**Hand-over after the visit to the national spectrum authority**

The authority runs fixed radio monitoring stations. Each has one receiver and eight antennas, patched by hand today. They want an eight-way coaxial RF switch that connects the receiver to any antenna on command, and will buy about 300 a year under a framework tender. Bids are scored on measured performance and life before price, so this is a premium product.

**Fixed by their racks**
- Panel: four M4 screws on a 55 mm square, round a 50 mm opening through which all nine SMA jacks are reached with normal 8 mm cable nuts.
- Control: a male 25-pin D-sub with 4-40 jack posts. Pin allocation is ours.
- Supply 24 V (22 to 26 V), with TTL select lines, one per path.
- Host inputs of up to 30 V and 50 mA must see whether each path has really moved.

**Targets**
- 50 ohm to 18 GHz: VSWR up to 1.3 to 12 GHz and 1.7 to 18 GHz, loss up to 0.5 dB, isolation at least 60 dB.
- About a watt of RF, never switched under power.
- Changeover within 20 ms, the old path opening before the new one closes, even if both select lines change together.
- Every path opens when the supply fails.
- Self-test holds all eight paths on, for hours if need be.
- 4.2 W for one path while it switches (24 V, 20 °C); 9 W with all eight held.
- 2 million operations per path.
- Dry indoor cabinets, -20 to +55 °C, bolted to a metal panel.
- Up to 72 mm square and 75 mm long over all connectors; up to 300 g.
- Survives 100 N sideways on a port's cable and 110 N when the control plug is pushed on.

Their depot does its own repairs, and wants the electronics to come out without unsoldering.

---

**What the stations ask of it**

The mechanical loads are small: 100 N on a cable, 110 N on the control plug. The hard parts are a clean line to 18 GHz, eight magnets held on in a closed can, and nine ports inside a 50 mm hole.

**1. Eight separate contacts, not one rotor**

A motor-driven arm needs fewer parts, but it cannot close eight paths for self-test, and it stays put when the supply fails. Diode switches do not wear, but typically lose over 1 dB at 18 GHz against 0.5 allowed. So each way gets its own contact bar (the reed), electromagnet and return spring.

**2. The port circle**

An 8 mm nut is 9.2 across corners, so the largest circle in the opening is 50 - 9.2 = 40.8 mm. I take 39.12. Neighbouring ports then stand 15.0 apart, with 5.7 between nut corners.

**3. A line milled into the body**

Each reed is 1 wide and 0.5 thick, in a channel 3 wide and 1.5 deep. Closed, it has 0.5 of air above and below, which gives about 50 ohm. Open, a spring holds it against the grounded lid, 0.5 clear of its contacts. An empty channel would be a waveguide with cut-off at c / (2 × 3 mm) = 50 GHz. The reed against the lid lowers that somewhat, but 18 GHz still dies out along it.

All eight reeds land on one common head of 2.6 mm. At 1 mm from the axis their centrelines are only 0.77 apart, so full-width reeds would collide. The tips taper to 0.2.

**4. Rockers, to make room for coils**

A solenoid directly over each reed is the obvious drive. The push has to come near the reed's middle, at radius 10.5, to load both contacts alike, and there the ways are 8.0 mm apart. The bobbins are 11.4. A rocker with arms of 5 and 5.5 mm moves the coils out to radius 20, where they are 15.3 apart.

The rocker turns 11 degrees on a 2 mm pin, pressed into it and running dry over 1.2 mm in each of two lugs. About 5 N on them is 5 / (2 × 2 × 1.2) = 1 MPa.

**5. A pinwheel, to miss the columns**

Four columns at radius 26 carry the magnets, board and cover, at 40 degrees from the flange's side. A radial coil at 45 degrees would have its axis 5.4 mm from a column's axis, inside its own radius of 5.7. Skewing the rockers by 35 degrees puts every column midway between two coils, with at least 2.1 mm clear.

**6. Force at the contact**

A spring leaf under the rocker presses the pusher with 0.85 N. The return spring takes 0.29 N, which leaves (0.85 - 0.29) / 2 = 0.28 N on each gold contact. The leaf and reed together bend by 0.25 mm of overtravel, so wear does not unload the contacts at once.

The two indicator leaves together press about 0.35 N on the rod. The springs therefore ask 0.85 × 5 + 0.35 × 5.5 = 6.2 N mm when closed; I allow 7.

**7. Magnet and holding current**

The winding has 2000 turns and 137 ohm: 24² / 137 = 4.2 W. Less driver drops it carries 0.166 A, or 330 ampere-turns. Across the open gap I estimate 3.2 N mm against 0.6 from the springs. The least margin, at 22 V with a hot coil, is about 1.4.

Eight coils at 4.2 W would put 34 W into the can. After 70 ms the board therefore drops the coil rail to 11 V. A coil then gets (11 - 1.25) / 137 = 71 mA. A resistor per coil would burn 13 V × 0.071 A × 8 = 7.4 W under the cover, so a step-down converter feeds the rail: 8 × 0.071 = 0.57 A of its 1 A.

A non-magnetic 0.1 mm shim on each rocker stops it sticking when released.

**8. Opposite poles**

The flux returns through one central post of 38 mm². Four cores have 4 × 10.6 = 42 mm², so the post suits four ways, not eight. A post for eight would need about 10.4 mm diameter. Feeding odd and even coils the opposite way round costs nothing, and their fluxes cancel in the post.

**9. Ports**

Threads cut straight into aluminium would wear with each cable change, so nine stainless shells screw in. Each centre conductor is one piece from SMA socket to contact face. Epoxy round its neck holds it: 27 N / 0.63 mm² = 43 MPa on the shoulder.

**10. Indication**

A rod through each hollow core rides on the rocker and lifts one gold leaf onto another. It rises 1.02 mm across a 0.6 gap, so the contacts wipe.

**11. Board, wiring and cover**

One round board carries drivers, indicator leaves and D-sub; the drivers' parts are described in the program's comments but not drawn. It plugs onto eight two-pin headers held in the bobbins, so there is no harness. The cover's end wall is clamped on the columns, and its rim stays 0.3 off the flange so that tolerances cannot fight the screws.

**Making, at 300 a year**

- Milled: body and lid (6061, nickel plated); pivot carrier (11SMnPb30) and rockers (S235). Channels end in round bores and slots have round ends, to suit the cutter.
- Turned: shells (303), insulators, guide pins and lower pushers (PTFE), upper pushers (acetal), contact posts (phosphor bronze), cores and return post (11SMnPb30), columns (7075 hexagon), indicator rods (phenolic laminate), cover (6061, then milled).
- Laser-cut: reeds and indicator leaves (phosphor bronze, the leaves then bent), rocker leaves (301), yoke (DC01). Stud and thread holes are drilled.
- Moulded: only the bobbin, at 2400 a year, in PPS-GF40 with 0.5 degree of draft in its bore.
- Wound: return springs (304 wire) and coils. The FR4 board is reflowed.
- Magnetic steel pieces are annealed before plating.
- Bought: D-sub with its jack posts, headers and sockets, screws, lock nuts, dowels, spacers, shims, epoxy, winding wire and the board's electronic parts.

**Assembly**

1. Build the nine ports, pour the epoxy, and screw them into the body.
2. Fit guide pins, dowels, springs and reeds; screw down the lid.
3. Pin the rockers into the carrier with its return post; screw it on, then the pillars.
4. Fit coils and cores to the yoke. Feed each coil with plus on pin 1: a compass must show the same pole at all eight core faces. Mount the yoke with the spacers. Set each core by its fine thread and lock it.
5. Drop in the rods, plug on the board, and fit standoffs, cover, jack posts and screws.

For service, the cover and standoffs come off and the board pulls free.

**Check against the note**

- Size: met, 65 mm square of 72 allowed, and 7.9 + 53.5 + 4.9 = 66.3 mm long of 75.
- Mass: budget 275 g; the drawn pieces come to about 267 g, and I allow 8 g for the board's electronic parts. I expect under 300 g, to be weighed.
- Panel, SMA, D-sub and TTL interfaces: met. The flange holes are 4.5 mm, which gives an M4 screw 0.5 of play; 4.2 mm would leave only 0.2, and the panel's threads would have to be well placed.
- Supply: pull-in at 22 V with a hot coil is to be tested.
- VSWR, loss: to be tested. Estimates are 1.16 to 12 GHz, 1.54 at 18 GHz and 0.43 dB; 18 GHz has the least margin.
- Isolation and RF power: to be tested.
- Changeover: 11 degrees at about 1000 degrees/s is 11 ms; to be tested.
- Break before make: to be tested. I estimate opening by 3.2 ms at the latest and closing from 3.8 ms in the fastest case, a thin margin. If they overlap, the drivers need a delay before each coil is fed; the board has none yet.
- Open without supply: to be tested; the springs give about 6.2 N mm against an estimated 2 from remanence.
- All eight held: to be tested hot. The worst case is every other way on, when fluxes add: about 12 N mm against 7. A coil wound backwards would spoil this, and holding all eight would not show it, so each coil's polarity is checked with a compass before the yoke is mounted.
- Power: not shown yet. At 20 °C it is 24 V × 0.166 A = 4.0 W switching, of 4.2, and 0.3 A × 24 V = 7.2 W holding, of 9. At -20 °C the coils start at 115 ohm and take 7.2 × 137 / 115 = 8.6 W, a thin margin. Both must be measured, and the lowest winding resistance set to suit. Selecting a path while others are held puts them all on full current for 70 ms, about 1.3 A with eight, or 32 W. Neither limit covers that: the authority must confirm that its supply can give it, or the board needs a separate boost for each coil.
- Life: to be tested, with the indicators switching 30 V and 50 mA. The moving indicator leaf is the limit, at an estimated 3 million cycles.
- Temperature: to be tested; I expect coils below 104 °C.
- 100 N on a port's cable: not shown; calculated only for a pull at the jack's mouth, 7.9 mm out. Further out along the plug or cable the lever is longer, and from about 14 mm the body's thread would reach its yield. The authority must say where the pull acts; if it is beyond that, the shell needs a longer thread in the body. At the mouth, the shell sees 790 N mm / 9.85 mm³ = 80 MPa, and the body's thread 6 × 935 N mm / (6.35 × 2.5²) + 6 = about 150 MPa, where both metals yield at about 240.
- 110 N on the plug: it bends the board between the columns; to be proof-tested.
- Indication: missed in part. The rod follows the rocker, not the reed, so a broken reed would not show. Before release, the authority must agree to take the rocker's report for the path's, and to look for a broken reed by receiving a known transmitter through each path in turn. If it doesn't agree, a way to sense the reed itself without upsetting the 50 ohm line has to be worked out; the model has none.
- Board removal: met.
- Cost: not costed.

Two more weak spots: the SMA socket fingers are only 0.16 mm thick, so their grip after repeated mating has to be proved, and nothing seals the cover's seam, which is acceptable only in dry cabinets.

design.py (build123d, millimetres) builds the pieces and their assembly, and ends with product, the parts list, where each made piece names the folder of its shop programs. Its other words: bodies: what moves as one, the first standing still; joins: how the copies of a body hold; joints: a tree, each at 0 in the pose drawn; stops: copies that meet at the end of a range; followers: pushed along until they touch; springs: their two ends; cables: drawn only; order: each copy with the way it comes from, and how far; show: about six seconds of the product at work; stands: false if it is held, hung or bolted down; mounted: what a wall, door or bench holds; bends: pressed aside as the other moves; in_place: wound, tied or threaded where it sits; yearly: how many are made in a year; spec: the ratings, loads, sizes and flows of such a product; drives: what moves each axis. Part 1 of 2:

FILE: design.py
"""Eight-way coaxial RF switch: SMA ports, normally open, 24 V coils, TTL drivers and indicator contacts."""

from math import atan2, cos, degrees, hypot, radians, sin, sqrt, tan

from build123d import *


# Heights (_Z) are measured along the switch's axis from the RF face.
LEAD_IN = 0.3  # chamfer where one piece enters another
EDGE_BREAK = 0.2
DRILL_POINT = 118
PITCH = {2: 0.4, 3: 0.5}  # ISO metric coarse
CLEARANCE = {2: 2.2, 3: 3.4}  # ISO 273

# Flange and cover
FLANGE, FLANGE_T, FLANGE_R = 65, 4.5, 3
MOUNT_PITCH, MOUNT_D = 55, 4.5  # ISO 273, medium, for M4
COVER_D, COVER_L = 62.5, 48.7
RIM_GAP = 0.3  # the seam at the flange: the screws clamp the end wall on the standoffs, whatever their tolerance
COVER_WALL = 1
COVER_BORE = COVER_D - 2 * COVER_WALL
END_Z = FLANGE_T + RIM_GAP + COVER_L
CEILING_Z = END_Z - COVER_WALL
PILLAR_R, PILLAR_ANGLE, PILLAR_M = 26, 40, 3  # the four cover screws and the columns under them
COVER_SCREW_L = 6

# RF body
WAYS = 8
STEP = 360 / WAYS
PORT_R = 19.56
PILOT_D, PILOT_Z = COVER_BORE - 0.1, 6.5  # centres the cover
DECK_D, DECK_Z = 46, 8  # the face under the lid
PAD_W, PAD_BLEND = 7, 3.5  # under the pillars
STROKE, REED_T, REED_W = 0.5, 0.5, 1  # the closed reed lies midway in its channel, a 50 ohm line
CHANNEL_W, CHANNEL_H = 3, REED_T + 2 * STROKE
FLOOR_Z = DECK_Z - CHANNEL_H
CONTACT_Z = FLOOR_Z + STROKE
JUNCTION_D = 9  # where the channels meet
AIR_LINE_D = 3.7  # 50 ohm round a port's post
FUNNEL_D = 4.4  # keeps the floor away from the common post's head
PUSHER_R = 10.5
BAY_D, BAY_DEPTH = 4.6, 2.3  # keeps the line at 50 ohm round the reed's eye
POCKET_D, POCKET_Z = 2.8, 1.5  # for the return spring
GUIDE_D, GUIDE_HOLE, GUIDE_L, GUIDE_Z = 1, 1.05, 5, 4.3  # they stand 1.3 above the deck, so the reeds lie between them before the lid goes on
GUIDE_RECESS_D, GUIDE_RECESS_L = 1.2, 1.4  # in the lid, which keeps the pins captive
GUIDE_SPAN, GUIDE_PLAY = 10, 0.1
LID_T, LID_SCREW_R, LID_SCREW_L = 2, 17.5, 6
LID_Z = DECK_Z + LID_T
LID_M, SINK_D, SINK_HEAD = 2, 4.6, 4.48  # ISO 10642 M2
INNER_R, CARRIER_SCREW_L = 8.5, 8  # circle of the carrier's screws and dowels
DOWEL_D, DOWEL_L, PIVOT_L = 2, 8, 6  # ISO 2338
DOWEL_TIGHT, DOWEL_FREE, DOWEL_DRILL = 1.98, 2.03, 1.8  # reamed
PIVOT_TIGHT = 1.99  # the pin is pressed into the rocker and runs in both lugs; an anvil backs the far lug, so neither is bent
DOWEL_DEPTH, DOWEL_DRILLED = 4, 4.6
LID_TAP, PILLAR_TAP = 4.6, 5.5  # thread depths in the body

# SMA jack, MIL-STD-348: 1/4-36 UNS
SMA_M, SMA_PITCH, SMA_TAP_DRILL = 6.35, 25.4 / 36, 5.65
SMA_OUT = 7.9
SMA_NOSE_D, SMA_NOSE_L = 5.35, 0.8
SMA_MOUTH, SMA_PLANE = 4.65, 1.93
SMA_BORE, SMA_PIN_D = 4.1, 1.27
SMA_SOCKET_D, SMA_SOCKET_L = 0.95, 2.8  # clears the plug's pin of 0.902 to 0.94; the closed fingers grip it
SMA_SLIT_W, SMA_SLIT_L = 0.4, 2.6  # as wide as the thinnest saw
# Epoxy captivation: a plug cast across shell, insulator and a neck in the post holds 27 N either way, with 43 MPa on the neck's shoulder.
EPOXY_D, EPOXY_Z = 1.4, 3.85  # inside the body, which shields the hole
SMA_NECK_D, SMA_NECK_L = 0.9, 0.8  # just long enough to offset the plug's capacitance
SEAT_Z, SMA_TAP, SMA_THREAD_Z = 5.4, 4.3, 3.2  # the tail bottoms in the body; the thread bears twice what the hollow shell does
INSULATOR_D, INSULATOR_BORE = SMA_BORE - 0.03, 1.3
COLLAR_SEAT, COLLAR_D, COLLAR_L = 4.4, 4.37, 0.5  # the insulator is captive between shell and body
INSULATOR_L = SEAT_Z + SMA_OUT - SMA_PLANE
PORT_POST_D, PORT_POST_L = 1.6, CONTACT_Z - SEAT_Z
COMMON_POST_D, COMMON_HEAD_D, COMMON_HEAD_T = 1.4, 2.6, 0.3  # a small head keeps the junction matched to 18 GHz

# Reed, pushers and return spring
REED_TIP_R, REED_TIP_W, REED_TAPER = 1, 0.2, 1.2  # eight tips share the common post
REED_END_R = 20.1
REED_EYE, REED_HOLE, REED_BLEND = 2.2, 1.2, 0.5
PUSHER_HOLE, PUSHER_D, PUSHER_LEAD_IN = 2, 1.94, 0.4
PUSHER_L, PUSHER_DOME = 4.45, 2.5  # 0.13 clear of the leaf at rest, 0.25 of overtravel
DOME_H = PUSHER_DOME - sqrt(PUSHER_DOME**2 - (PUSHER_D / 2) ** 2)
SHOE_D, SHOE_L = 2.6, 3  # the lower pusher; on the free spring it still stands 0.6 in its pocket
SPIGOT_HOLE, SPIGOT_D, SPIGOT_L = 1.05, 1, REED_T + SHOE_L
SPIGOT_HEAD_D, SPIGOT_HEAD_T = 1.7, 0.4  # staked; it centres the spring
SPIGOT_BLANK_L = SPIGOT_L + SPIGOT_HEAD_T * (SPIGOT_HEAD_D / SPIGOT_D) ** 2
SPRING_D, SPRING_WIRE, SPRING_COILS, SPRING_FREE = 2.4, 0.2, 5, 3.6  # 0.16 N open, 0.29 N closed; free, it lifts the reed only 0.6
SPRING_L = DECK_Z - REED_T - SHOE_L - POCKET_Z

# Rocker and leaf; they lie level when the coil is on
SWING = 11
SKEW = 35  # a pinwheel: coils fall between the pillars, and each pivot pin has a straight way in
PUSHER_ARM, CORE_ARM, PIVOT_Z = 5, 5.5, 14.2
ROCKER_W, ROCKER_H, ROCKER_TAIL = 3, 3.6, 6  # the tail offsets part of the paddle's weight
POLE_D, PADDLE_BLEND = 5, 1.5
SHIM_T, SHIM_BORE = 0.1, 2  # the residual gap: remanence holds 2 N mm at most, and the springs return 7
LEAF_PAD, LEAF_PAD_X = 0.4, 2.6  # the leaf is free inward of the pad
LEAF_T, LEAF_W, LEAF_ROOT_W, LEAF_TIP = 0.3, 1.8, 2.8, 6  # presses 0.85 N, which leaves 0.28 N on each contact
STUD_D, STUD_PITCH, STUD_HOLE = 1.2, 3, 1.25  # drilled: the leaf lies within 1 degree, 0.18 at the pusher
STUD_HEAD_D, STUD_HEAD_T = 1.8, 0.25  # the outer head is the back stop
PAD_V = ROCKER_H / 2 + LEAF_PAD
STUD_BLANK_L = LEAF_T + STUD_HEAD_T * (STUD_HEAD_D / STUD_D) ** 2

# Pivot carrier and return post: the flux's way back to the yoke
CARRIER_D, CARRIER_T, CARRIER_BLEND = 26, 2, 1.5
FORK_W, FORK_GAP, LUG_L, LUG_R = 6.4, ROCKER_W + 0.2, 3.6, 0.5
CARRIER_H = PIVOT_Z + LUG_L / 2 - LID_Z
POST_HOLE, POST_D = 7, 6.96  # slides in the yoke
HUB_D, POST_SEAT, POST_FOOT_D, POST_FOOT_L = 8, 5, 5.03, 5.8  # pressed into the carrier's hub

# Yoke, cores and coils
PILLAR_AF, PILLAR_L, PILLAR_STUD = 5, 23, 4.7
COLUMN_TAP, RELIEF_D, RELIEF_W = 5.8, 2.3, 1.1
YOKE_Z, YOKE_T, YOKE_D = DECK_Z + PILLAR_L, 2, 53
YOKE_TOP = YOKE_Z + YOKE_T
POST_L = YOKE_TOP - LID_Z - CARRIER_H
EAR_W, EAR_BLEND = 7, 2
WINDOW_D, WINDOW_R = 7, 18  # lighten the yoke between the cores
POLE_Z, POLE_T = PIVOT_Z + ROCKER_H / 2 + SHIM_T, 1
CORE_M, CORE_PITCH = 4, 0.5  # the fine thread sets the overtravel by 0.4 either way, and the nut locks it
CORE_L, CORE_THREAD_L, CORE_BORE = 19.7, 6, 1.6
CORE_SLOT_W, CORE_SLOT_H = 0.6, 0.7
LOCK_NUT_AF, LOCK_NUT_T = 7, 2  # ISO 4035 M4x0.5
BOBBIN_D, BOBBIN_BORE, BOBBIN_WALL, BOBBIN_L = 11.4, 4.3, 0.8, 13.5
BOBBIN_DRAFT = 0.5
SNOUT_R, SNOUT_L, SNOUT_W = 6.8, 3.7, 5.7  # carries the coil's header, and keys the bobbin in a notch of the yoke's rim
NOTCH_W, NOTCH_R = SNOUT_W + 0.15, SNOUT_R - SNOUT_L / 2 - 0.05
WINDING_D = 10.4  # 2000 turns of 0.09 wire, 137 ohm
BARREL_D = BOBBIN_BORE + 2 * BOBBIN_WALL

# Coil header and socket: 1 x 2, 2 mm pitch, pins 0.5 square
HEADER_PITCH, HEADER_W, HEADER_BAR, HEADER_PIN, HEADER_OUT, HEADER_TAIL = 2, 2, 2, 0.5, 4, 2.8
HEADER_L = 2 * HEADER_PITCH
HEADER_SEAT, HEADER_PLAY, HEADER_LEDGE = 0.5, 0.1, 0.45  # its pocket in the snout; the pins go 2.8 into the socket
HEADER_GRIP = 0.02  # of the bar on its pins
SOCKET_H, SOCKET_SLOT, SOCKET_DEPTH, SOCKET_HOLE = 4.3, 0.75, 4, 0.8
TINES_T, TINES_W, TINES_L, TINES_ROOT = 0.25, 1.4, 3.8, 1  # the forked contact
LEAD_D = 0.2  # the winding's ends, skeined

# Spacer between yoke and board
SPACER_M = 3  # both threads, major diameter
SPACER_PITCH = 0.5  # thread pitch
SPACER_L = 6  # length of the hexagon, the height that it gives
SPACER_STUD = 6  # stud length
SPACER_AF = 5.5  # width across flats
SPACER_DEPTH = 4.5  # female thread depth

# Board and indicator contacts
BOARD_Z, BOARD_T, BOARD_D = YOKE_TOP + SPACER_L, 1.6, 59.5
BOARD_TOP = BOARD_Z + BOARD_T
BOARD_HOLE = 3.2
STANDOFF_L, STANDOFF_STUD = CEILING_Z - BOARD_TOP, 5.5
ROD_D, ROD_L = 1.4, 21.4
CONTACT_T, CONTACT_W, CONTACT_BEND, CONTACT_GAP = 0.3, 0.8, 0.6, 0.6  # 0.42 of overtravel, 0.15 N
CONTACT_TIP_W, CONTACT_BLEND = 0.4, 4  # the arm tapers and blends into its root, which spreads the bending
# Each leaf stands on the edge of a side flange with two tails in line with its arm, which take its moment as a couple: 0.6 MPa in the solder.
TAIL_L, TAIL_W, TAIL_PITCH, TAIL_Y, TAIL_HOLE = 2, 0.8, 2.6, 1.5, 0.8  # the tails' corners grip their holes, which aims the arm at its rod
ROOT_L = TAIL_PITCH + TAIL_W
MOVING_ARM, MOVING_ANGLE, MOVING_SIDE = 14, 142, 1  # from the rod to the root, which lies clear of the D-sub's pins
FIXED_ARM, FIXED_ANGLE, FIXED_SIDE = 11, 255, -1
CONTACT_TIP, KINK_X, KINK_R, KINK_ANGLE = 1, 1.2, 1.2, 4  # the moving leaf slopes down onto its rod

# D-sub, IEC 60807 shell B, 25 pins, male, straight board tails
DSUB_PITCH, DSUB_ROWS, DSUB_POSTS, DSUB_SLANT = 2.77, 2.84, 47.04, 10
DSUB_L, DSUB_W, DSUB_R, DSUB_WALL, DSUB_H = 38.96, 8.36, 2.6, 0.4, 5.9
DSUB_FLANGE_L, DSUB_FLANGE_W, DSUB_FLANGE_T, DSUB_HOLE = 53, 12.5, 0.8, 3.1
DSUB_BACK, DSUB_TAIL_D, DSUB_TAIL_L, DSUB_TAIL_HOLE = 4.4, 0.7, 9.5, 1
DSUB_PIN_D, DSUB_PIN_L = 1, 5.4
DIMPLES, DIMPLE_PITCH, DIMPLE_W, DIMPLE_L, DIMPLE_Z, DIMPLE_DEPTH = 8, 3.9, 1.7, 3.2, 3.4, 0.25
OPENING_R = 4  # corner radius of the cover's opening
JACK_M, JACK_PITCH = 2.845, 25.4 / 40  # 4-40 UNC
JACK_AF, JACK_H, JACK_DEPTH = 4.75, 4.8, 4
JACK_STUD = 5.5
JACK_SPACER_L = STANDOFF_L - DSUB_FLANGE_T  # 7/16 inch: the D-sub stands on the board, and the cover goes on over it
JACK_SCREW_L = 6.35

ON_BASE = (Align.CENTER, Align.CENTER, Align.MIN)
HANGING = (Align.CENTER, Align.CENTER, Align.MAX)


def polar(radius, angle):
    return radius * cos(radians(angle)), radius * sin(radians(angle))


def spot(place, x=0, y=0):
    """Where a point of that place lies, seen along the switch's axis."""
    point = (place * Pos(x, y)).position
    return point.X, point.Y


# Places, in the switch's own frame. Way 1 is at the top.
WAY_PLACES = [Rot(0, 0, 90 + STEP * k) for k in range(WAYS)]
PIVOT_PLACES = [way * Pos(PUSHER_R, 0) * Rot(0, 0, SKEW) * Pos(PUSHER_ARM, 0) for way in WAY_PLACES]
CORES = [spot(pivot, CORE_ARM) for pivot in PIVOT_PLACES]
COIL_PLACES = [Pos(x, y) * Rot(0, 0, degrees(atan2(y, x))) for x, y in CORES]
MOVING_PLACES = [coil * Rot(0, 0, MOVING_ANGLE + 180) * Pos(-MOVING_ARM, 0) for coil in COIL_PLACES]
FIXED_PLACES = [coil * Rot(0, 0, FIXED_ANGLE + 180) * Pos(-FIXED_ARM, 0) for coil in COIL_PLACES]
HEADER_PLACES = [coil * Pos(SNOUT_R, 0) for coil in COIL_PLACES]
PILLAR_ANGLES = [PILLAR_ANGLE + 90 * k for k in range(4)]
PILLARS = [polar(PILLAR_R, angle) for angle in PILLAR_ANGLES]
MOUNTS = [(x * MOUNT_PITCH / 2, y * MOUNT_PITCH / 2) for x, y in ((1, 1), (-1, 1), (-1, -1), (1, -1))]
PORTS = [spot(way, PORT_R) for way in WAY_PLACES] + [(0, 0)]
PUSHERS = [spot(way, PUSHER_R) for way in WAY_PLACES]
GUIDE_Y = (REED_W + GUIDE_D) / 2 + GUIDE_PLAY
GUIDES = [spot(way, PUSHER_R + x * GUIDE_SPAN / 2, y * GUIDE_Y) for way in WAY_PLACES for x, y in ((-1, -1), (1, -1), (1, 1), (-1, 1))]
LID_SCREWS = [polar(LID_SCREW_R, STEP * (k + 0.5)) for k in range(WAYS)]
CARRIER_SCREWS = [polar(INNER_R, STEP / 2 + 90 * k) for k in range(4)]
DOWELS = [polar(INNER_R, 1.5 * STEP + 180 * k) for k in range(2)]
WINDOWS = [polar(WINDOW_R, degrees(atan2(y, x)) + STEP / 2) for x, y in CORES]
HEADER_PINS = [(0, HEADER_PITCH / 2), (0, -HEADER_PITCH / 2)]
SOCKET_PADS = [[spot(header, x, y) for x, y in HEADER_PINS] for header in HEADER_PLACES]
TAILS_X = (-TAIL_W / 2, -TAIL_W / 2 - TAIL_PITCH)
MOVING_TAILS = [[spot(root, x, MOVING_SIDE * TAIL_Y) for x in TAILS_X] for root in MOVING_PLACES]
FIXED_TAILS = [[spot(root, x, FIXED_SIDE * TAIL_Y) for x in TAILS_X] for root in FIXED_PLACES]
JACKS = [(0, DSUB_POSTS / 2), (0, -DSUB_POSTS / 2)]
DSUB_PINS = {n: (DSUB_ROWS / 2, (7 - n) * DSUB_PITCH) if n <= 13 else (-DSUB_ROWS / 2, (19.5 - n) * DSUB_PITCH) for n in range(1, 26)}

# The rod stands on the tilted paddle, and the moving leaf lies on the rod.
ROD_Z = PIVOT_Z + (ROCKER_H + ROD_D) / 2 / cos(radians(SWING)) - CORE_ARM * tan(radians(SWING)) - ROD_D / 2
ROD_LIFT = PIVOT_Z + ROCKER_H / 2 - ROD_Z
ROD_DROP = BOARD_Z - ROD_Z - ROD_L
MOVING_DROP = ROD_DROP - (MOVING_ARM + ROD_D / 2 - KINK_X) * tan(radians(KINK_ANGLE))
FIXED_DROP = ROD_DROP - CONTACT_T - CONTACT_GAP


def point_length(d):
    return d / 2 / tan(radians(DRILL_POINT / 2))


def drilled(d, depth):
    """Cuts a blind hole with the drill's point, down from each current location."""
    Cylinder(d / 2, depth, align=HANGING, mode=Mode.SUBTRACT)
    with Locations((0, 0, -depth)):
        Cone(0, d / 2, point_length(d), align=HANGING, mode=Mode.SUBTRACT)


def lead_in(d, size=LEAD_IN):
    """Cuts the chamfer at the mouth of a hole."""
    Cone(d / 2, d / 2 + size, size, align=HANGING, mode=Mode.SUBTRACT)


def tap_drill_depth(m, depth):
    return depth + 1.5 * PITCH[m] + 0.05


def tapped(m, depth):
    """Cuts a blind thread with its tap-drill hole."""
    drilled(m - PITCH[m], tap_drill_depth(m, depth))
    Cylinder(m / 2, depth, align=HANGING, mode=Mode.SUBTRACT)
    lead_in(m, EDGE_BREAK)


def on_level(z, points):
    return Locations(*[(x, y, z) for x, y in points])


def rim(part, z):
    """The outer edge of a round piece at that height."""
    return part.edges().filter_by(GeomType.CIRCLE).filter_by_position(Axis.Z, z - 0.001, z + 0.001).sort_by(SortBy.RADIUS)[-1]


def on_circle(sketch, d):
    """The corners of a sketch that lie on a circle about its origin."""
    return [v for v in sketch.vertices() if abs(hypot(v.X, v.Y) - d / 2) < 0.001]


def eared_disc(d, ear_w, blend):
    """A disc with an ear for each pillar."""
    with BuildSketch() as outline:
        Circle(d / 2)
        for angle in PILLAR_ANGLES[:2]:
            SlotCenterToCenter(2 * PILLAR_R, ear_w, rotation=angle)
        corners = [v for v in on_circle(outline, d) if abs(v.Y) > 0.001]
        fillet(corners, blend)
    return outline.sketch


def flange_outline():
    with BuildSketch() as outline:
        RectangleRounded(FLANGE, FLANGE, FLANGE_R)
    return outline.sketch


def make_rf_body():
    with BuildPart() as body:
        extrude(flange_outline(), amount=FLANGE_T)
        chamfer(body.edges().filter_by(Plane.XY), EDGE_BREAK)
        Cylinder(PILOT_D / 2, PILOT_Z, align=ON_BASE)
        chamfer(rim(body, PILOT_Z), LEAD_IN)
        extrude(eared_disc(DECK_D, PAD_W, PAD_BLEND), amount=DECK_Z)
        with Locations(*MOUNTS):
            Hole(MOUNT_D / 2)
        with BuildSketch(Plane.XY.offset(DECK_Z)):  # junction and channels
            Circle(JUNCTION_D / 2)
            with PolarLocations(PORT_R / 2, WAYS):
                Rectangle(PORT_R, CHANNEL_W)
        extrude(amount=-CHANNEL_H, mode=Mode.SUBTRACT)
        with Locations(*PORTS):
            Hole(AIR_LINE_D / 2)
            Cylinder(SMA_TAP_DRILL / 2, SEAT_Z, align=ON_BASE, mode=Mode.SUBTRACT)
            Cylinder(SMA_M / 2, SMA_TAP, align=ON_BASE, mode=Mode.SUBTRACT)
            Cone(SMA_M / 2 + EDGE_BREAK, SMA_M / 2, EDGE_BREAK, align=ON_BASE, mode=Mode.SUBTRACT)
        with Locations((0, 0, FLOOR_Z)):
            lead_in(AIR_LINE_D, (FUNNEL_D - AIR_LINE_D) / 2)
        with on_level(DECK_Z, PUSHERS):
            Cylinder(BAY_D / 2, BAY_DEPTH, align=HANGING, mode=Mode.SUBTRACT)
            Cylinder(POCKET_D / 2, DECK_Z - POCKET_Z, align=HANGING, mode=Mode.SUBTRACT)
        with on_level(DECK_Z, GUIDES):
            drilled(GUIDE_HOLE, DECK_Z - GUIDE_Z)
        with on_level(DECK_Z, LID_SCREWS + CARRIER_SCREWS):
            tapped(LID_M, LID_TAP)
        with on_level(DECK_Z, PILLARS):
            tapped(PILLAR_M, PILLAR_TAP)
        with on_level(DECK_Z, DOWELS):
            drilled(DOWEL_DRILL, DOWEL_DRILLED)
            Cylinder(DOWEL_TIGHT / 2, DOWEL_DEPTH, align=HANGING, mode=Mode.SUBTRACT)
            lead_in(DOWEL_TIGHT, EDGE_BREAK)
    return body.part


def make_cavity_lid():
    with BuildPart() as lid:
        Cylinder(DECK_D / 2, LID_T, align=ON_BASE)
        chamfer(rim(lid, LID_T), EDGE_BREAK)
        with on_level(LID_T, LID_SCREWS):
            CounterSinkHole(CLEARANCE[LID_M] / 2, SINK_D / 2, counter_sink_angle=90)
        for points, d in ((CARRIER_SCREWS, CLEARANCE[LID_M]), (PUSHERS, PUSHER_HOLE), (DOWELS, DOWEL_FREE)):
            with Locations(*points):
                Hole(d / 2)
        for points, d, size in ((PUSHERS, PUSHER_HOLE, PUSHER_LEAD_IN), (DOWELS, DOWEL_FREE, EDGE_BREAK)):
            with Locations(*[Pos(x, y) * Rot(180, 0, 0) for x, y in points]):
                lead_in(d, size)
        with Locations(*GUIDES):
            Cylinder(GUIDE_RECESS_D / 2, GUIDE_RECESS_L, align=ON_BASE, mode=Mode.SUBTRACT)
    return lid.part


def epoxy_hole(z):
    with Locations((0, 0, z)):
        Cylinder(EPOXY_D / 2, SMA_M, rotation=(0, 90, 0), mode=Mode.SUBTRACT)


def make_sma_shell():
    flank = (SMA_M - SMA_NOSE_D) / 2
    with BuildPart() as shell:
        with BuildSketch(Plane.XZ):
            Polygon((SMA_MOUTH / 2, -SMA_OUT), (SMA_NOSE_D / 2, -SMA_OUT), (SMA_NOSE_D / 2, SMA_NOSE_L - SMA_OUT), (SMA_M / 2, SMA_NOSE_L + flank - SMA_OUT),
                    (SMA_M / 2, SMA_THREAD_Z - flank), (SMA_NOSE_D / 2, SMA_THREAD_Z), (SMA_NOSE_D / 2, SEAT_Z), (SMA_BORE / 2, SEAT_Z),
                    (SMA_BORE / 2, SMA_PLANE - SMA_OUT), (SMA_MOUTH / 2, SMA_PLANE - SMA_OUT), align=None)
        revolve(axis=Axis.Z)
        with Locations((0, 0, SEAT_Z)):
            Hole(COLLAR_SEAT / 2, COLLAR_L)
        epoxy_hole(EPOXY_Z)
    return shell.part


def make_insulator():
    with BuildPart() as insulator:
        Cylinder(INSULATOR_D / 2, INSULATOR_L, align=HANGING)
        Cylinder(COLLAR_D / 2, COLLAR_L, align=HANGING)
        chamfer(rim(insulator, -INSULATOR_L), EDGE_BREAK)
        Hole(INSULATOR_BORE / 2)
        epoxy_hole(EPOXY_Z - SEAT_Z)
    return insulator.part


def contact_post(d, head_d):
    """A port's whole centre conductor: the SMA socket below, a shoulder on the insulator at z = 0, and the face that the reeds land on."""
    with BuildPart() as post:
        Cylinder(SMA_PIN_D / 2, INSULATOR_L, align=HANGING)
        with Locations((0, 0, EPOXY_Z - SEAT_Z)):
            Cylinder(SMA_PIN_D / 2, SMA_NECK_L, mode=Mode.SUBTRACT)
            Cylinder(SMA_NECK_D / 2, SMA_NECK_L)
        Cylinder(d / 2, PORT_POST_L, align=ON_BASE)
        with Locations((0, 0, PORT_POST_L)):
            Cylinder(head_d / 2, COMMON_HEAD_T, align=HANGING)
        with Locations(Pos(0, 0, -INSULATOR_L) * Rot(180, 0, 0)):
            drilled(SMA_SOCKET_D, SMA_SOCKET_L)
            Box(SMA_SLIT_W, SMA_PIN_D, SMA_SLIT_L, align=HANGING, mode=Mode.SUBTRACT)
    return post.part


def make_port_post():
    return contact_post(PORT_POST_D, PORT_POST_D)


def make_common_post():
    return contact_post(COMMON_POST_D, COMMON_HEAD_D)


def reed_outline():
    tip, end = REED_TIP_R - PUSHER_R, REED_END_R - PUSHER_R
    with BuildSketch() as outline:
        Polygon((tip, -REED_TIP_W / 2), (tip + REED_TAPER, -REED_W / 2), (end, -REED_W / 2), (end, REED_W / 2), (tip + REED_TAPER, REED_W / 2), (tip, REED_TIP_W / 2), align=None)
        Circle(REED_EYE / 2)
        fillet(on_circle(outline, REED_EYE), REED_BLEND)
    return outline.sketch


def make_reed():
    with BuildPart() as reed:
        extrude(reed_outline(), amount=REED_T)
        Hole(REED_HOLE / 2)
    return reed.part


def make_upper_pusher(staked=True):
    with BuildPart() as pusher:
        with BuildSketch(Plane.XZ):
            with BuildLine():
                Polyline((0, PUSHER_L), (0, 0), (PUSHER_D / 2, 0), (PUSHER_D / 2, PUSHER_L - DOME_H))
                RadiusArc((PUSHER_D / 2, PUSHER_L - DOME_H), (0, PUSHER_L), -PUSHER_DOME)
            make_face()
        revolve(axis=Axis.Z)
        Cylinder(SPIGOT_D / 2, SPIGOT_L if staked else SPIGOT_BLANK_L, align=HANGING)
        if staked:
            with Locations((0, 0, -SPIGOT_L)):
                Cylinder(SPIGOT_HEAD_D / 2, SPIGOT_HEAD_T, align=HANGING)
        else:
            chamfer(rim(pusher, -SPIGOT_BLANK_L), EDGE_BREAK / 2)
    return pusher.part


def make_lower_pusher():
    with BuildPart() as shoe:
        Cylinder(SHOE_D / 2, SHOE_L, align=HANGING)
        Hole(SPIGOT_HOLE / 2)
    return shoe.part


def make_return_spring():
    with BuildPart() as spring:
        Cylinder(SPRING_D / 2, SPRING_L, align=ON_BASE)
        Hole(SPRING_D / 2 - SPRING_WIRE)
    return spring.part


def make_guide_pin():
    with BuildPart() as pin:
        Cylinder(GUIDE_D / 2, GUIDE_L, align=ON_BASE)
        chamfer([rim(pin, 0), rim(pin, GUIDE_L)], LEAD_IN)
    return pin.part


def carrier_outline():
    """A disc with eight skewed prongs, before the slots make forks of them."""
    with BuildSketch() as outline:
        Circle(CARRIER_D / 2)
        with Locations(*[pivot * Pos(LUG_L / 2, 0) for pivot in PIVOT_PLACES]):
            RectangleRounded(PUSHER_ARM + LUG_L / 2, FORK_W, LUG_R, align=(Align.MAX, Align.CENTER))
        fillet([v for v in on_circle(outline, CARRIER_D) if abs(v.Y) > 0.001], CARRIER_BLEND)
    return outline.sketch


def make_pivot_carrier():
    with BuildPart() as carrier:
        extrude(carrier_outline(), amount=CARRIER_T)
        with BuildSketch():  # hub and lugs
            Circle(HUB_D / 2)
            with Locations(*PIVOT_PLACES):
                RectangleRounded(LUG_L, FORK_W, LUG_R)
        extrude(amount=CARRIER_H)
        with BuildSketch():  # slots for rockers and pushers
            with Locations(*[pivot * Pos((LUG_L / 2 - PUSHER_ARM) / 2, 0) for pivot in PIVOT_PLACES]):
                SlotCenterToCenter(PUSHER_ARM + LUG_L / 2, FORK_GAP)
        extrude(amount=CARRIER_H, mode=Mode.SUBTRACT)
        with Locations(*[pivot * Pos(0, 0, PIVOT_Z - LID_Z) * Rot(90, 0, 0) for pivot in PIVOT_PLACES]):
            Cylinder(DOWEL_FREE / 2, FORK_W, mode=Mode.SUBTRACT)
        for points, d in (([(0, 0)], POST_SEAT), (CARRIER_SCREWS, CLEARANCE[LID_M]), (DOWELS, DOWEL_FREE)):
            with Locations(*points):
                Hole(d / 2)
        with Locations((0, 0, CARRIER_H)):
            lead_in(POST_SEAT)
    return carrier.part


def make_return_post():
    with BuildPart() as post:
        Cylinder(POST_D / 2, POST_L, align=ON_BASE)
        Cylinder(POST_FOOT_D / 2, POST_FOOT_L, align=HANGING)
        chamfer([rim(post, POST_L), rim(post, -POST_FOOT_L)], LEAD_IN)
    return post.part


def rocker_outline():
    with BuildSketch() as outline:
        with Locations((-ROCKER_TAIL - CORE_ARM, 0)):
            RectangleRounded(ROCKER_TAIL + CORE_ARM, ROCKER_W, LUG_R, align=(Align.MIN, Align.CENTER))
        Circle(POLE_D / 2)
        fillet([v for v in on_circle(outline, POLE_D) if v.X < 0], PADDLE_BLEND)
    return outline.sketch.moved(Pos(CORE_ARM, 0))


STUDS = [(CORE_ARM - STUD_PITCH / 2, 0), (CORE_ARM + STUD_PITCH / 2, 0)]


def make_rocker(staked=True):
    with BuildPart() as rocker:
        extrude(rocker_outline(), amount=ROCKER_H / 2)
        extrude(rocker_outline(), amount=-PAD_V)
        with Locations((LEAF_PAD_X, 0, -ROCKER_H / 2)):  # room for the leaf to bend
            Box(LEAF_PAD_X + ROCKER_TAIL, POLE_D, LEAF_PAD, align=(Align.MAX, Align.CENTER, Align.MAX), mode=Mode.SUBTRACT)
        Cylinder(PIVOT_TIGHT / 2, ROCKER_W, rotation=(90, 0, 0), mode=Mode.SUBTRACT)
        with on_level(-PAD_V, STUDS):
            Cylinder(STUD_D / 2, LEAF_T if staked else STUD_BLANK_L, align=HANGING)
        if staked:
            with on_level(-PAD_V - LEAF_T, STUDS):
                Cylinder(STUD_HEAD_D / 2, STUD_HEAD_T, align=HANGING)
    return rocker.part


def leaf_outline():
    with BuildSketch() as outline:
        with Locations((-LEAF_TIP, 0)):
            RectangleRounded(LEAF_TIP + CORE_ARM, LEAF_W, LEAF_T, align=(Align.MIN, Align.CENTER))
        with Locations((CORE_ARM, 0)):
            SlotCenterToCenter(STUD_PITCH, LEAF_ROOT_W)
        fillet([v for v in outline.vertices() if 0 < v.X < STUDS[0][0] - LEAF_T], PADDLE_BLEND)
    return outline.sketch


def make_rocker_leaf():
    with BuildPart() as leaf:
        extrude(leaf_outline(), amount=LEAF_T)
        with Locations(*STUDS):
            Hole(STUD_HOLE / 2)
    return leaf.part


def make_core():
    with BuildPart() as core:
        Cylinder(POLE_D / 2, POLE_T, align=ON_BASE)
        Cylinder(CORE_M / 2, CORE_L, align=ON_BASE)
        chamfer(rim(core, CORE_L), LEAD_IN)
        Hole(CORE_BORE / 2)
        with Locations((0, 0, CORE_L)):
            Box(CORE_SLOT_W, POLE_D, CORE_SLOT_H, align=HANGING, mode=Mode.SUBTRACT)
    return core.part


def bobbin_bores():
    """For the core, and for the header and its tails."""
    taper = BOBBIN_L * tan(radians(BOBBIN_DRAFT))
    with BuildPart() as bores:
        Cone((BOBBIN_BORE - taper) / 2, (BOBBIN_BORE + taper) / 2, BOBBIN_L, align=HANGING)
        Cylinder((BOBBIN_BORE + taper) / 2, YOKE_T, align=ON_BASE)
        with Locations((SNOUT_R, 0, HEADER_SEAT)):
            Box(HEADER_W + HEADER_PLAY, HEADER_L + HEADER_PLAY, YOKE_T - HEADER_SEAT, align=ON_BASE)
            Box(HEADER_W - 2 * HEADER_LEDGE, HEADER_L - 2 * HEADER_LEDGE, HEADER_SEAT + BOBBIN_WALL, align=HANGING)
    return bores.part


def make_bobbin():
    """Its upper flange lies on z = 0, against the yoke; the snout stands on +x."""
    bores = bobbin_bores()
    with BuildPart() as bobbin:
        Cylinder(BARREL_D / 2, BOBBIN_L, align=HANGING)
        with Locations((0, 0, 0), (0, 0, BOBBIN_WALL - BOBBIN_L)):
            Cylinder(BOBBIN_D / 2, BOBBIN_WALL, align=HANGING)
        with Locations((SNOUT_R, 0, -BOBBIN_WALL)):
            Box(SNOUT_L, SNOUT_W, BOBBIN_WALL + YOKE_T, align=ON_BASE)
        chamfer(bobbin.faces().sort_by(Axis.Z)[-1].edges(), LEAD_IN)
        add(bores, mode=Mode.SUBTRACT)
    return bobbin.part


def make_winding():
    with BuildPart() as winding:
        Cylinder(WINDING_D / 2, BOBBIN_L - 2 * BOBBIN_WALL, align=HANGING)
        Hole(BARREL_D / 2)
    return winding.part


def yoke_outline():
    disc = eared_disc(YOKE_D, EAR_W, EAR_BLEND)
    with BuildSketch() as outline:
        add(disc)
        with Locations(*[coil * Pos(NOTCH_R, 0) for coil in COIL_PLACES]):
            Rectangle(SNOUT_L, NOTCH_W, align=(Align.MIN, Align.CENTER), mode=Mode.SUBTRACT)
    return outline.sketch


def make_yoke():
    with BuildPart() as yoke:
        extrude(yoke_outline(), amount=YOKE_T)
        for points, d in (([(0, 0)], POST_HOLE), (CORES, CORE_M), (PILLARS, CLEARANCE[PILLAR_M]), (WINDOWS, WINDOW_D)):
            with Locations(*points):
                Hole(d / 2)
    return yoke.part


def column(length, stud):
    """A hexagon with an M3 stud below and an M3 thread above."""
    with BuildPart() as piece:
        with BuildSketch():
            RegularPolygon(PILLAR_AF / 2, 6, major_radius=False)
        extrude(amount=length)
        Cylinder(RELIEF_D / 2, RELIEF_W, align=HANGING)
        with Locations((0, 0, -RELIEF_W)):
            Cylinder(PILLAR_M / 2, stud - RELIEF_W, align=HANGING)
        chamfer(rim(piece, -stud), LEAD_IN)
        with Locations((0, 0, length)):
            tapped(PILLAR_M, COLUMN_TAP)
    return piece.part


def make_pillar():
    return column(PILLAR_L, PILLAR_STUD)


def make_standoff():
    return column(STANDOFF_L, STANDOFF_STUD)


def make_indicator_rod():
    with BuildPart() as rod:
        with Locations((0, 0, ROD_D / 2)):
            Sphere(ROD_D / 2)
            Cylinder(ROD_D / 2, ROD_L - ROD_D / 2, align=ON_BASE)
    return rod.part


def contact_arm(arm, side):
    """The arm's outline; on the flange's side it widens to where the root's bend begins."""
    tip, half, shoulder = arm + CONTACT_TIP, side * CONTACT_W / 2, side * (TAIL_Y - CONTACT_T / 2 - CONTACT_BEND)
    blend = sqrt(CONTACT_BLEND**2 - (CONTACT_BLEND - abs(shoulder - half)) ** 2)
    with BuildSketch() as outline:
        with BuildLine():
            Polyline((0, shoulder), (0, -half), (blend, -half), (tip, -side * CONTACT_TIP_W / 2), (tip, side * CONTACT_TIP_W / 2), (blend, half))
            TangentArc((blend, half), (0, shoulder), tangent=(-1, 0))
        make_face()
    return outline.sketch


def contact_leaf(arm, drop, side, kink=0):
    """The arm runs along x, drop below the board at z = 0; the flange stands on that side of its root."""
    slope, inner, outer = radians(kink), side * (TAIL_Y - CONTACT_T / 2), side * (TAIL_Y + CONTACT_T / 2)
    back = -side * CONTACT_W / 2
    with BuildPart() as leaf:
        with BuildSketch(Plane.XZ) as strip:
            run = arm + CONTACT_TIP - KINK_X
            below, above = (KINK_X, -drop), (KINK_X + CONTACT_T * tan(slope / 2), CONTACT_T - drop)
            x, z = KINK_X + run * cos(slope), -drop - run * sin(slope)
            Polygon((0, -drop), below, (x, z), (x + CONTACT_T * sin(slope), z + CONTACT_T * cos(slope)), above, (0, CONTACT_T - drop), align=None)
            if kink:
                fillet(strip.vertices().sort_by_distance(below)[0], KINK_R)
                fillet(strip.vertices().sort_by_distance(above)[0], KINK_R + CONTACT_T)
        extrude(amount=TAIL_Y, both=True)
        extrude(contact_arm(arm, side), amount=SPACER_L, both=True, mode=Mode.INTERSECT)
        with BuildSketch(Plane.YZ) as root:
            Polygon((back, -drop), (outer, -drop), (outer, 0), (inner, 0), (inner, CONTACT_T - drop), (back, CONTACT_T - drop), align=None)
            fillet(root.vertices().sort_by_distance((inner, CONTACT_T - drop))[0], CONTACT_BEND)
            fillet(root.vertices().sort_by_distance((outer, -drop))[0], CONTACT_BEND + CONTACT_T)
        extrude(amount=ROOT_L, dir=(-1, 0, 0))
        with Locations(*[(x, side * TAIL_Y) for x in TAILS_X]):
            Box(TAIL_W, CONTACT_T, TAIL_L, align=ON_BASE)
        chamfer(leaf.edges().group_by(Axis.Z)[-1].filter_by(Axis.Y), LEAD_IN)
    return leaf.part


def make_moving_contact():
    return contact_leaf(MOVING_ARM, MOVING_DROP, MOVING_SIDE, KINK_ANGLE)


def make_fixed_contact():
    return contact_leaf(FIXED_ARM, FIXED_DROP, FIXED_SIDE)


def make_control_board():
    with BuildPart() as board:
        Cylinder(BOARD_D / 2, BOARD_T, align=ON_BASE)
        for points, d in ((PILLARS + JACKS, BOARD_HOLE), (DSUB_PINS.values(), DSUB_TAIL_HOLE), (sum(MOVING_TAILS + FIXED_TAILS, []), TAIL_HOLE), (sum(SOCKET_PADS, []), SOCKET_HOLE)):
            with Locations(*points):
                Hole(d / 2)
    return board.part


def d_outline(radius):
    """The D of the connector with that corner radius; its wide side is +x."""
    x, y = DSUB_W / 2 - DSUB_R, DSUB_L / 2 - DSUB_R
    narrow = y - 2 * x * tan(radians(DSUB_SLANT))
    with BuildSketch() as outline:
        Polygon((x, -y), (x, y), (-x, narrow), (-x, -narrow), align=None)
        offset(amount=radius)
    return outline.sketch


def make_cover():
    """Its rim is z = 0."""
    with BuildPart() as cover:
        Cylinder(COVER_D / 2, COVER_L, align=ON_BASE)
        chamfer([rim(cover, 0), rim(cover, COVER_L)], EDGE_BREAK)
        with Locations(Rot(180, 0, 0)):
            Cylinder(COVER_BORE / 2, COVER_L - COVER_WALL, align=HANGING, mode=Mode.SUBTRACT)
            lead_in(COVER_BORE)
        extrude(d_outline(OPENING_R), amount=COVER_L, mode=Mode.SUBTRACT)
        for points, d in ((PILLARS, CLEARANCE[PILLAR_M]), (JACKS, DSUB_HOLE)):
            with Locations(*points):
                Hole(d / 2)
    return cover.part


# Bought parts


def make_epoxy_plug():
    """As cast: along x, through the shell's tail and round the post's neck."""
    with BuildPart() as plug:
        Cylinder(EPOXY_D / 2, SMA_M, rotation=(0, 90, 0))
        Cylinder(SMA_NOSE_D / 2, 2 * EPOXY_D, mode=Mode.INTERSECT)
        Hole(SMA_NECK_D / 2)
        with Locations((0, 0, SMA_NECK_L / 2), (0, 0, -SMA_NECK_L / 2 - EPOXY_D)):
            Cylinder(SMA_PIN_D / 2, EPOXY_D, align=ON_BASE, mode=Mode.SUBTRACT)
    return plug.part


def make_residual_shim():
    with BuildPart() as shim:
        Cylinder(POLE_D / 2, SHIM_T, align=ON_BASE)
        Hole(SHIM_BORE / 2)
    return shim.part


def make_dsub_shell():
    """The flange's front is z = 0."""
    outer = DSUB_R + DSUB_WALL
    side = DSUB_W / 2 + DSUB_WALL
    with BuildPart() as shell:
        with BuildSketch():
            RectangleRounded(DSUB_FLANGE_W, DSUB_FLANGE_L, 1)
            with Locations(*JACKS):
                Circle(DSUB_HOLE / 2, mode=Mode.SUBTRACT)
        extrude(amount=-DSUB_FLANGE_T)
        extrude(d_outline(outer), amount=DSUB_H)
        fillet(shell.faces().sort_by(Axis.Z)[-1].edges(), DSUB_WALL * 0.7)
        extrude(d_outline(outer), amount=-DSUB_BACK)
        extrude(d_outline(DSUB_R), amount=DSUB_H, both=True, mode=Mode.SUBTRACT)
        for face in (Plane.YZ.offset(side), Plane.YZ.rotated((0, 0, 180)).offset(side)):  # grounding dimples
            with BuildSketch(face):
                with Locations((0, DIMPLE_Z)), GridLocations(DIMPLE_PITCH, 0, DIMPLES, 1):
                    RectangleRounded(DIMPLE_W, DIMPLE_L, 0.5)
            extrude(amount=-DIMPLE_DEPTH, taper=50, mode=Mode.SUBTRACT)
    return shell.part


def make_dsub_insert():
    with BuildPart() as insert:
        extrude(d_outline(DSUB_R), amount=-DSUB_BACK)
        with Locations(*DSUB_PINS.values()):
            Hole(DSUB_PIN_D / 2)
    return insert.part


def make_dsub_pin():
    with BuildPart() as pin:
        with Locations((0, 0, DSUB_PIN_L - DSUB_PIN_D / 2)):
            Sphere(DSUB_PIN_D / 2)
            Cylinder(DSUB_PIN_D / 2, DSUB_PIN_L - DSUB_PIN_D / 2 + DSUB_BACK, align=HANGING)
        with Locations((0, 0, -DSUB_BACK)):
            Cylinder(DSUB_TAIL_D / 2, DSUB_TAIL_L, align=HANGING)
    return pin.part

def hexagon(across, height):
    """A hexagon on z = 0 with its corners turned off."""
    corner = across / 2 / cos(radians(30))
    with BuildPart() as piece:
        Cylinder(corner, height, align=ON_BASE)
        chamfer(piece.edges().filter_by(GeomType.CIRCLE), corner - across / 2 + 0.05)
        with BuildSketch():
            RegularPolygon(across / 2 - 0.001, 6, major_radius=False)
        extrude(amount=height, mode=Mode.INTERSECT)
    return piece.part


def make_jack_post():
    blank = hexagon(JACK_AF, JACK_H)
    with BuildPart() as post:
        add(blank)
        Cylinder(JACK_M / 2, JACK_STUD, align=HANGING)
        chamfer(rim(post, -JACK_STUD), LEAD_IN)
        with Locations((0, 0, JACK_H)):
            Hole(JACK_M / 2, JACK_DEPTH)
            lead_in(JACK_M, EDGE_BREAK)
    return post.part


def nut(across, height, m):
    blank = hexagon(across, height)
    with BuildPart() as piece:
        add(blank)
        Hole(m / 2)
    return piece.part


def make_jack_spacer():
    return nut(JACK_AF, JACK_SPACER_L, JACK_M)


def make_lock_nut():
    return nut(LOCK_NUT_AF, LOCK_NUT_T, CORE_M)


def make_spacer_standoff():
    up, down = (Align.CENTER, Align.CENTER, Align.MIN), (Align.CENTER, Align.CENTER, Align.MAX)
    with BuildPart() as standoff:
        Cylinder(0.59 * SPACER_AF, SPACER_L, align=up)
        chamfer(standoff.edges().filter_by(GeomType.CIRCLE), 0.08 * SPACER_AF)  # turned ends, which cut the hexagon's corners
        with BuildSketch():
            RegularPolygon(SPACER_AF / 2, 6, major_radius=False, rotation=30)
        extrude(amount=SPACER_L, mode=Mode.INTERSECT)
        with Locations((0, 0, SPACER_L)):
            Cylinder(SPACER_M / 2, SPACER_DEPTH, align=down, mode=Mode.SUBTRACT)  # female thread, at its major diameter
        Cylinder(SPACER_M / 2 - 0.65 * SPACER_PITCH, 1.5 * SPACER_PITCH, align=down)  # undercut
        with Locations((0, 0, -1.5 * SPACER_PITCH)):
            Cylinder(SPACER_M / 2, SPACER_STUD - 1.5 * SPACER_PITCH, align=down)  # stud
        chamfer(standoff.edges().group_by(Axis.Z)[0], 0.6 * SPACER_PITCH)
    return standoff.part


def pan_screw(m, length, head_d, head_h):
    """ISO 7045, with its cross recess."""
    with BuildPart() as screw:
        with BuildSketch(Plane.XZ) as head:
            with BuildLine():
                Polyline((0, head_h), (0, 0), (head_d / 2, 0), (head_d / 2, 0.55 * head_h))
                TangentArc((0, head_h), (head_d / 2, 0.55 * head_h), tangent=(1, 0))
            make_face()
            fillet(head.vertices().sort_by_distance((head_d / 2, head_h))[0], 0.3 * m)
        revolve(axis=Axis.Z)
        Cylinder(m / 2, length, align=HANGING)
        chamfer(rim(screw, -length), 0.12 * m)
        for wing in (Plane.XZ, Plane.YZ):
            with BuildSketch(wing):
                Polygon((-0.62 * m, head_h), (-0.2 * m, 0.3 * head_h), (0.2 * m, 0.3 * head_h), (0.62 * m, head_h), align=None)
            extrude(amount=0.14 * m, both=True, mode=Mode.SUBTRACT)
    return screw.part


def make_cover_screw():
    return pan_screw(PILLAR_M, COVER_SCREW_L, head_d=5.6, head_h=2.4)


def make_carrier_screw():
    return pan_screw(LID_M, CARRIER_SCREW_L, head_d=4, head_h=1.6)


def make_jack_screw():
    return pan_screw(JACK_M, JACK_SCREW_L, head_d=5.5, head_h=2)


def make_lid_screw():
    with BuildPart() as screw:
        Cone(LID_M / 2, SINK_HEAD / 2, (SINK_HEAD - LID_M) / 2, align=HANGING)
        Cylinder(LID_M / 2, LID_SCREW_L, align=HANGING)
        chamfer(rim(screw, -LID_SCREW_L), EDGE_BREAK)
        with BuildSketch():
            RegularPolygon(1.3 / 2, 6, major_radius=False)
        extrude(amount=-0.9, mode=Mode.SUBTRACT)
    return screw.part


def dowel(length):
    with BuildPart() as pin:
        Cylinder(DOWEL_D / 2, length, align=ON_BASE)
        chamfer(pin.edges().filter_by(GeomType.CIRCLE), EDGE_BREAK)
    return pin.part


def make_dowel():
    return dowel(DOWEL_L)


def make_pivot_pin():
    return dowel(PIVOT_L)


def make_coil_header():
    """The bar stands on z = 0."""
    with BuildPart() as bar:
        Box(HEADER_W, HEADER_L, HEADER_BAR, align=ON_BASE)
        with Locations(*HEADER_PINS):
            Box(HEADER_PIN - HEADER_GRIP, HEADER_PIN - HEADER_GRIP, HEADER_BAR, align=ON_BASE, mode=Mode.SUBTRACT)
    return bar.part


def make_coil_pin():
    with BuildPart() as pin:
        with Locations((0, 0, -HEADER_TAIL)):
            Box(HEADER_PIN, HEADER_PIN, HEADER_TAIL + HEADER_BAR + HEADER_OUT, align=ON_BASE)
        chamfer(pin.edges().group_by(Axis.Z)[-1], 0.3 * HEADER_PIN)
    return pin.part


def make_coil_socket():
    """It hangs from z = 0, the board's underside, with a funnel for each pin."""
    with BuildPart() as strip:
        Box(HEADER_W, HEADER_L, SOCKET_H, align=HANGING)
        with on_level(-SOCKET_H, HEADER_PINS):
            Box(SOCKET_SLOT, SOCKET_SLOT, SOCKET_DEPTH, align=ON_BASE, mode=Mode.SUBTRACT)
        chamfer([edge for mouth in strip.faces().sort_by(Axis.Z)[0].inner_wires() for edge in mouth.edges()], 0.3 * SOCKET_SLOT)
        with Locations(*HEADER_PINS):
            Box(TINES_T, TINES_W, TINES_L, align=HANGING, mode=Mode.SUBTRACT)
    return strip.part


def make_socket_contact():
    """A fork, as the pin has spread it, with its leg in the board."""
    with BuildPart() as contact:
        Box(TINES_T, HEADER_PIN, HEADER_TAIL, align=ON_BASE)
        Box(TINES_T, TINES_W, TINES_L, align=HANGING)
        with Locations((0, 0, -TINES_ROOT)):
            Box(TINES_T, HEADER_PIN, TINES_L, align=HANGING, mode=Mode.SUBTRACT)
    return contact.part


LYING = Plane(origin=(0, 0, FLANGE / 2), x_dir=(0, -1, 0), z_dir=(-1, 0, 0)).location
HERE = Location()
AT_REST = Rot(0, SWING, 0)


def at(z, place=HERE):
    return LYING * place * Pos(0, 0, z)


def each(piece, z, places, turn=HERE):
    """Copies at that height, on points or places."""
    return [at(z, place if isinstance(place, Location) else Pos(*place)) * turn * piece for place in places]


if __name__ == "__main__":
    reeds = [way * Pos(PUSHER_R, 0) for way in WAY_PLACES]
    pins = [header * Pos(x, y) for header in HEADER_PLACES for x, y in HEADER_PINS]
    columns = [Rot(0, 0, angle) * Pos(PILLAR_R, 0) * Rot(0, 0, 30) for angle in PILLAR_ANGLES]
    assembly = Compound(children=[
        at(0) * make_rf_body(),  # RF body-1
        *each(make_sma_shell(), 0, PORTS),  # SMA shell
        *each(make_insulator(), SEAT_Z, PORTS),  # Insulator
        *each(make_port_post(), SEAT_Z, PORTS[:WAYS]),  # Port post
        at(SEAT_Z) * make_common_post(),  # Common post-1
        *each(make_epoxy_plug(), EPOXY_Z, PORTS),  # Epoxy plug
        *each(make_guide_pin(), GUIDE_Z, GUIDES),  # Guide pin
        *each(make_dowel(), DECK_Z - DOWEL_DEPTH, DOWELS),  # Dowel
        *each(make_return_spring(), POCKET_Z, PUSHERS),  # Return spring
        *each(make_lower_pusher(), DECK_Z - REED_T, reeds),  # Lower pusher
        *each(make_reed(), DECK_Z - REED_T, reeds),  # Reed
        *each(make_upper_pusher(), DECK_Z, reeds),  # Upper pusher
        at(DECK_Z) * make_cavity_lid(),  # Cavity lid-1
        *each(make_lid_screw(), LID_Z - (SINK_D - SINK_HEAD) / 2, LID_SCREWS),  # Lid screw
        at(LID_Z) * make_pivot_carrier(),  # Pivot carrier-1
        *each(make_carrier_screw(), LID_Z + CARRIER_T, CARRIER_SCREWS),  # Carrier screw
        at(LID_Z + CARRIER_H) * make_return_post(),  # Return post-1
        *each(make_pivot_pin(), PIVOT_Z, PIVOT_PLACES, Pos(0, PIVOT_L / 2) * Rot(90, 0, 0)),  # Pivot pin
        *each(make_rocker(), PIVOT_Z, PIVOT_PLACES, AT_REST),  # Rocker
        *each(make_rocker_leaf(), PIVOT_Z, PIVOT_PLACES, AT_REST * Pos(0, 0, -PAD_V - LEAF_T)),  # Rocker leaf
        *each(make_residual_shim(), PIVOT_Z, PIVOT_PLACES, AT_REST * Pos(CORE_ARM, 0, ROCKER_H / 2)),  # Residual shim
        *each(make_pillar(), DECK_Z, columns),  # Pillar
        at(YOKE_Z) * make_yoke(),  # Yoke-1
        *each(make_core(), POLE_Z, COIL_PLACES),  # Core
        *each(make_lock_nut(), YOKE_TOP, COIL_PLACES, Rot(0, 0, 30)),  # Lock nut
        *each(make_bobbin(), YOKE_Z, COIL_PLACES),  # Bobbin
        *each(make_winding(), YOKE_Z - BOBBIN_WALL, COIL_PLACES),  # Coil winding
        *each(make_coil_header(), YOKE_Z + HEADER_SEAT, HEADER_PLACES),  # Coil header
        *each(make_coil_pin(), YOKE_Z + HEADER_SEAT, pins),  # Coil pin
        *each(make_spacer_standoff(), YOKE_TOP, columns, Rot(0, 0, 30)),  # Spacer
        *each(make_indicator_rod(), ROD_Z, CORES),  # Indicator rod
        at(BOARD_Z) * make_control_board(),  # Control board-1
        *each(make_moving_contact(), BOARD_Z, MOVING_PLACES),  # Moving contact
        *each(make_fixed_contact(), BOARD_Z, FIXED_PLACES),  # Fixed contact
        *each(make_coil_socket(), BOARD_Z, HEADER_PLACES),  # Coil socket
        *each(make_socket_contact(), BOARD_Z, pins),  # Socket contact
        *each(make_jack_spacer(), BOARD_TOP, JACKS),  # Jack spacer
        *each(make_jack_screw(), BOARD_Z, JACKS, Rot(180, 0, 0)),  # Jack screw
        *each(make_standoff(), BOARD_TOP, columns),  # Standoff
        at(FLANGE_T + RIM_GAP) * make_cover(),  # Cover-1
        at(CEILING_Z) * make_dsub_shell(),  # D-sub shell-1
        at(CEILING_Z) * make_dsub_insert(),  # D-sub insert-1
        *each(make_dsub_pin(), CEILING_Z, DSUB_PINS.values()),  # D-sub pin
        *each(make_jack_post(), END_Z, JACKS),  # Jack post
        *each(make_cover_screw(), END_Z, PILLARS),  # Cover screw
    ])


def point(place, x=0, y=0, z=0):
    return [round(v, 3) for v in (LYING * place * Pos(x, y, z)).position]


def heading(place, x=0, y=0, z=0):
    frame = LYING * place
    return [round(v, 4) for v in ((frame * Pos(x, y, z)).position - frame.position).normalized()]


def copies(name, count):
    return [f"{name}-{n}" for n in range(1, count + 1)]


def pair(name, n):
    """The two copies that belong to way n."""
    return copies(name, 2 * n)[-2:]


def thread(male, d, pitch, start, end):
    return {"male": male, "d": d, "pitch": pitch, "from": list(start), "to": list(end)}


def axial_thread(male, d, pitch, start, end):
    return thread(male, d, pitch, (0, 0, start), (0, 0, end))


def column_threads(length, stud):
    return [axial_thread(True, PILLAR_M, PITCH[PILLAR_M], -RELIEF_W, -stud), axial_thread(False, PILLAR_M, PITCH[PILLAR_M], length, length - COLUMN_TAP)]


def made(folder, material, finish, **more):
    return {"folder": folder, "material": material, "finish": finish, **more}


def coil_lead(coil, y):
    """From under the winding's tape to a tail of the header, where it is wrapped and soldered."""
    z = YOKE_Z + HEADER_SEAT - 0.75 * HEADER_TAIL
    route = [(sqrt((WINDING_D / 2) ** 2 - y**2), y, z), (SNOUT_R - HEADER_PIN / 2, y, z)]
    return {"d": LEAD_D, "finish": "copper", "through": [["frame", point(coil, *p), heading(coil, x=1)] for p in route]}


NUMBERS = range(1, WAYS + 1)
UP, DOWN = heading(HERE, z=1), heading(HERE, z=-1)
POSTS = copies("Port post", WAYS) + ["Common post-1"]
DSUB = "D-sub plug, 25 pins, straight board tails 9.5 long, 5 A"
HEADER, SOCKET = "pin header 1x2, 2 mm pitch, straight, 2 A", "pin header, female 1x2, 2 mm pitch, 4.3 mm high, 2 A"
IRON = "free-cutting steel 11SMnPb30"
ALUMINIUM = "aluminium 6061-T6"
BRONZE = "phosphor bronze"


def put(names, way, travel, **more):
    return {"put": [names] if isinstance(names, str) else names, "from": way, "travel": travel, **more}


product = {
    "name": "Eight-way coaxial RF switch",
    "yearly": 300,
    "pieces": {
        "RF body": made("rf_body", ALUMINIUM, "nickel", threads=[thread(False, SMA_M, SMA_PITCH, (x, y, 0), (x, y, SMA_TAP)) for x, y in PORTS]
                        + [thread(False, PILLAR_M, PITCH[PILLAR_M], (x, y, DECK_Z), (x, y, DECK_Z - PILLAR_TAP)) for x, y in PILLARS]),
        "Cavity lid": made("cavity_lid", ALUMINIUM, "nickel"),
        "SMA shell": made("sma_shell", "stainless steel 303", "stainless steel", threads=[axial_thread(True, SMA_M, SMA_PITCH, SMA_NOSE_L - SMA_OUT, SMA_THREAD_Z)]),
        "Insulator": made("insulator", "PTFE", "white plastic"),
        "Port post": made("port_post", BRONZE, "gold"),
        "Common post": made("common_post", BRONZE, "gold"),
        "Guide pin": made("guide_pin", "PTFE", "white plastic"),
        "Return spring": made("return_spring", "stainless steel 304", "stainless steel"),
        "Lower pusher": made("lower_pusher", "PTFE", "white plastic"),
        "Reed": made("reed", BRONZE, "gold"),
        "Upper pusher": made("upper_pusher", "acetal (POM)", "white plastic", set=True),  # 43 MPa on the dome, within its elastic range; it wears 0.02 in 5 million cycles
        "Pivot carrier": made("pivot_carrier", IRON, "nickel"),
        "Return post": made("return_post", IRON, "nickel"),
        "Rocker": made("rocker", "mild steel S235", "nickel", set=True),
        "Rocker leaf": made("rocker_leaf", "stainless spring steel 301", "stainless steel", flexible=True),
        "Pillar": made("pillar", "aluminium 7075-T6", "aluminium", threads=column_threads(PILLAR_L, PILLAR_STUD)),
        "Yoke": made("yoke", "steel DC01", "nickel", threads=[thread(False, CORE_M, CORE_PITCH, (x, y, 0), (x, y, YOKE_T)) for x, y in CORES]),
        "Core": made("core", IRON, "nickel", threads=[axial_thread(True, CORE_M, CORE_PITCH, CORE_L - CORE_THREAD_L, CORE_L)]),
        "Bobbin": made("bobbin", "PPS-GF40", "black plastic"),  # a coil that stays on takes 0.55 W, and reaches 104 C with all eight on in air of 65 C
        "Indicator rod": made("indicator_rod", "phenolic laminate", "brown plastic"),
        "Moving contact": made("moving_contact", BRONZE, "gold", flexible=True),
        "Fixed contact": made("fixed_contact", BRONZE, "gold", flexible=True),
        "Control board": made("control_board", "FR4", "green plastic"),
        "Standoff": made("standoff", "aluminium 7075-T6", "aluminium", threads=column_threads(STANDOFF_L, STANDOFF_STUD)),
        "Cover": made("cover", ALUMINIUM, "#58565a anodised aluminium"),
        # the wire is bought, and wound and taped on the bobbin in the shop
        "Coil winding": {"bought": "solenoid coil of enamelled copper wire 0.09 mm, class 200, 2000 turns, 137 ohm, 24 V 4.2 W", "material": "copper wire", "finish": "copper", "grams": 3},
        "Epoxy plug": {"bought": "two-part epoxy resin for connector captivation, 150 C", "material": "epoxy resin", "finish": "#2a4a7a plastic", "grams": 0.01},
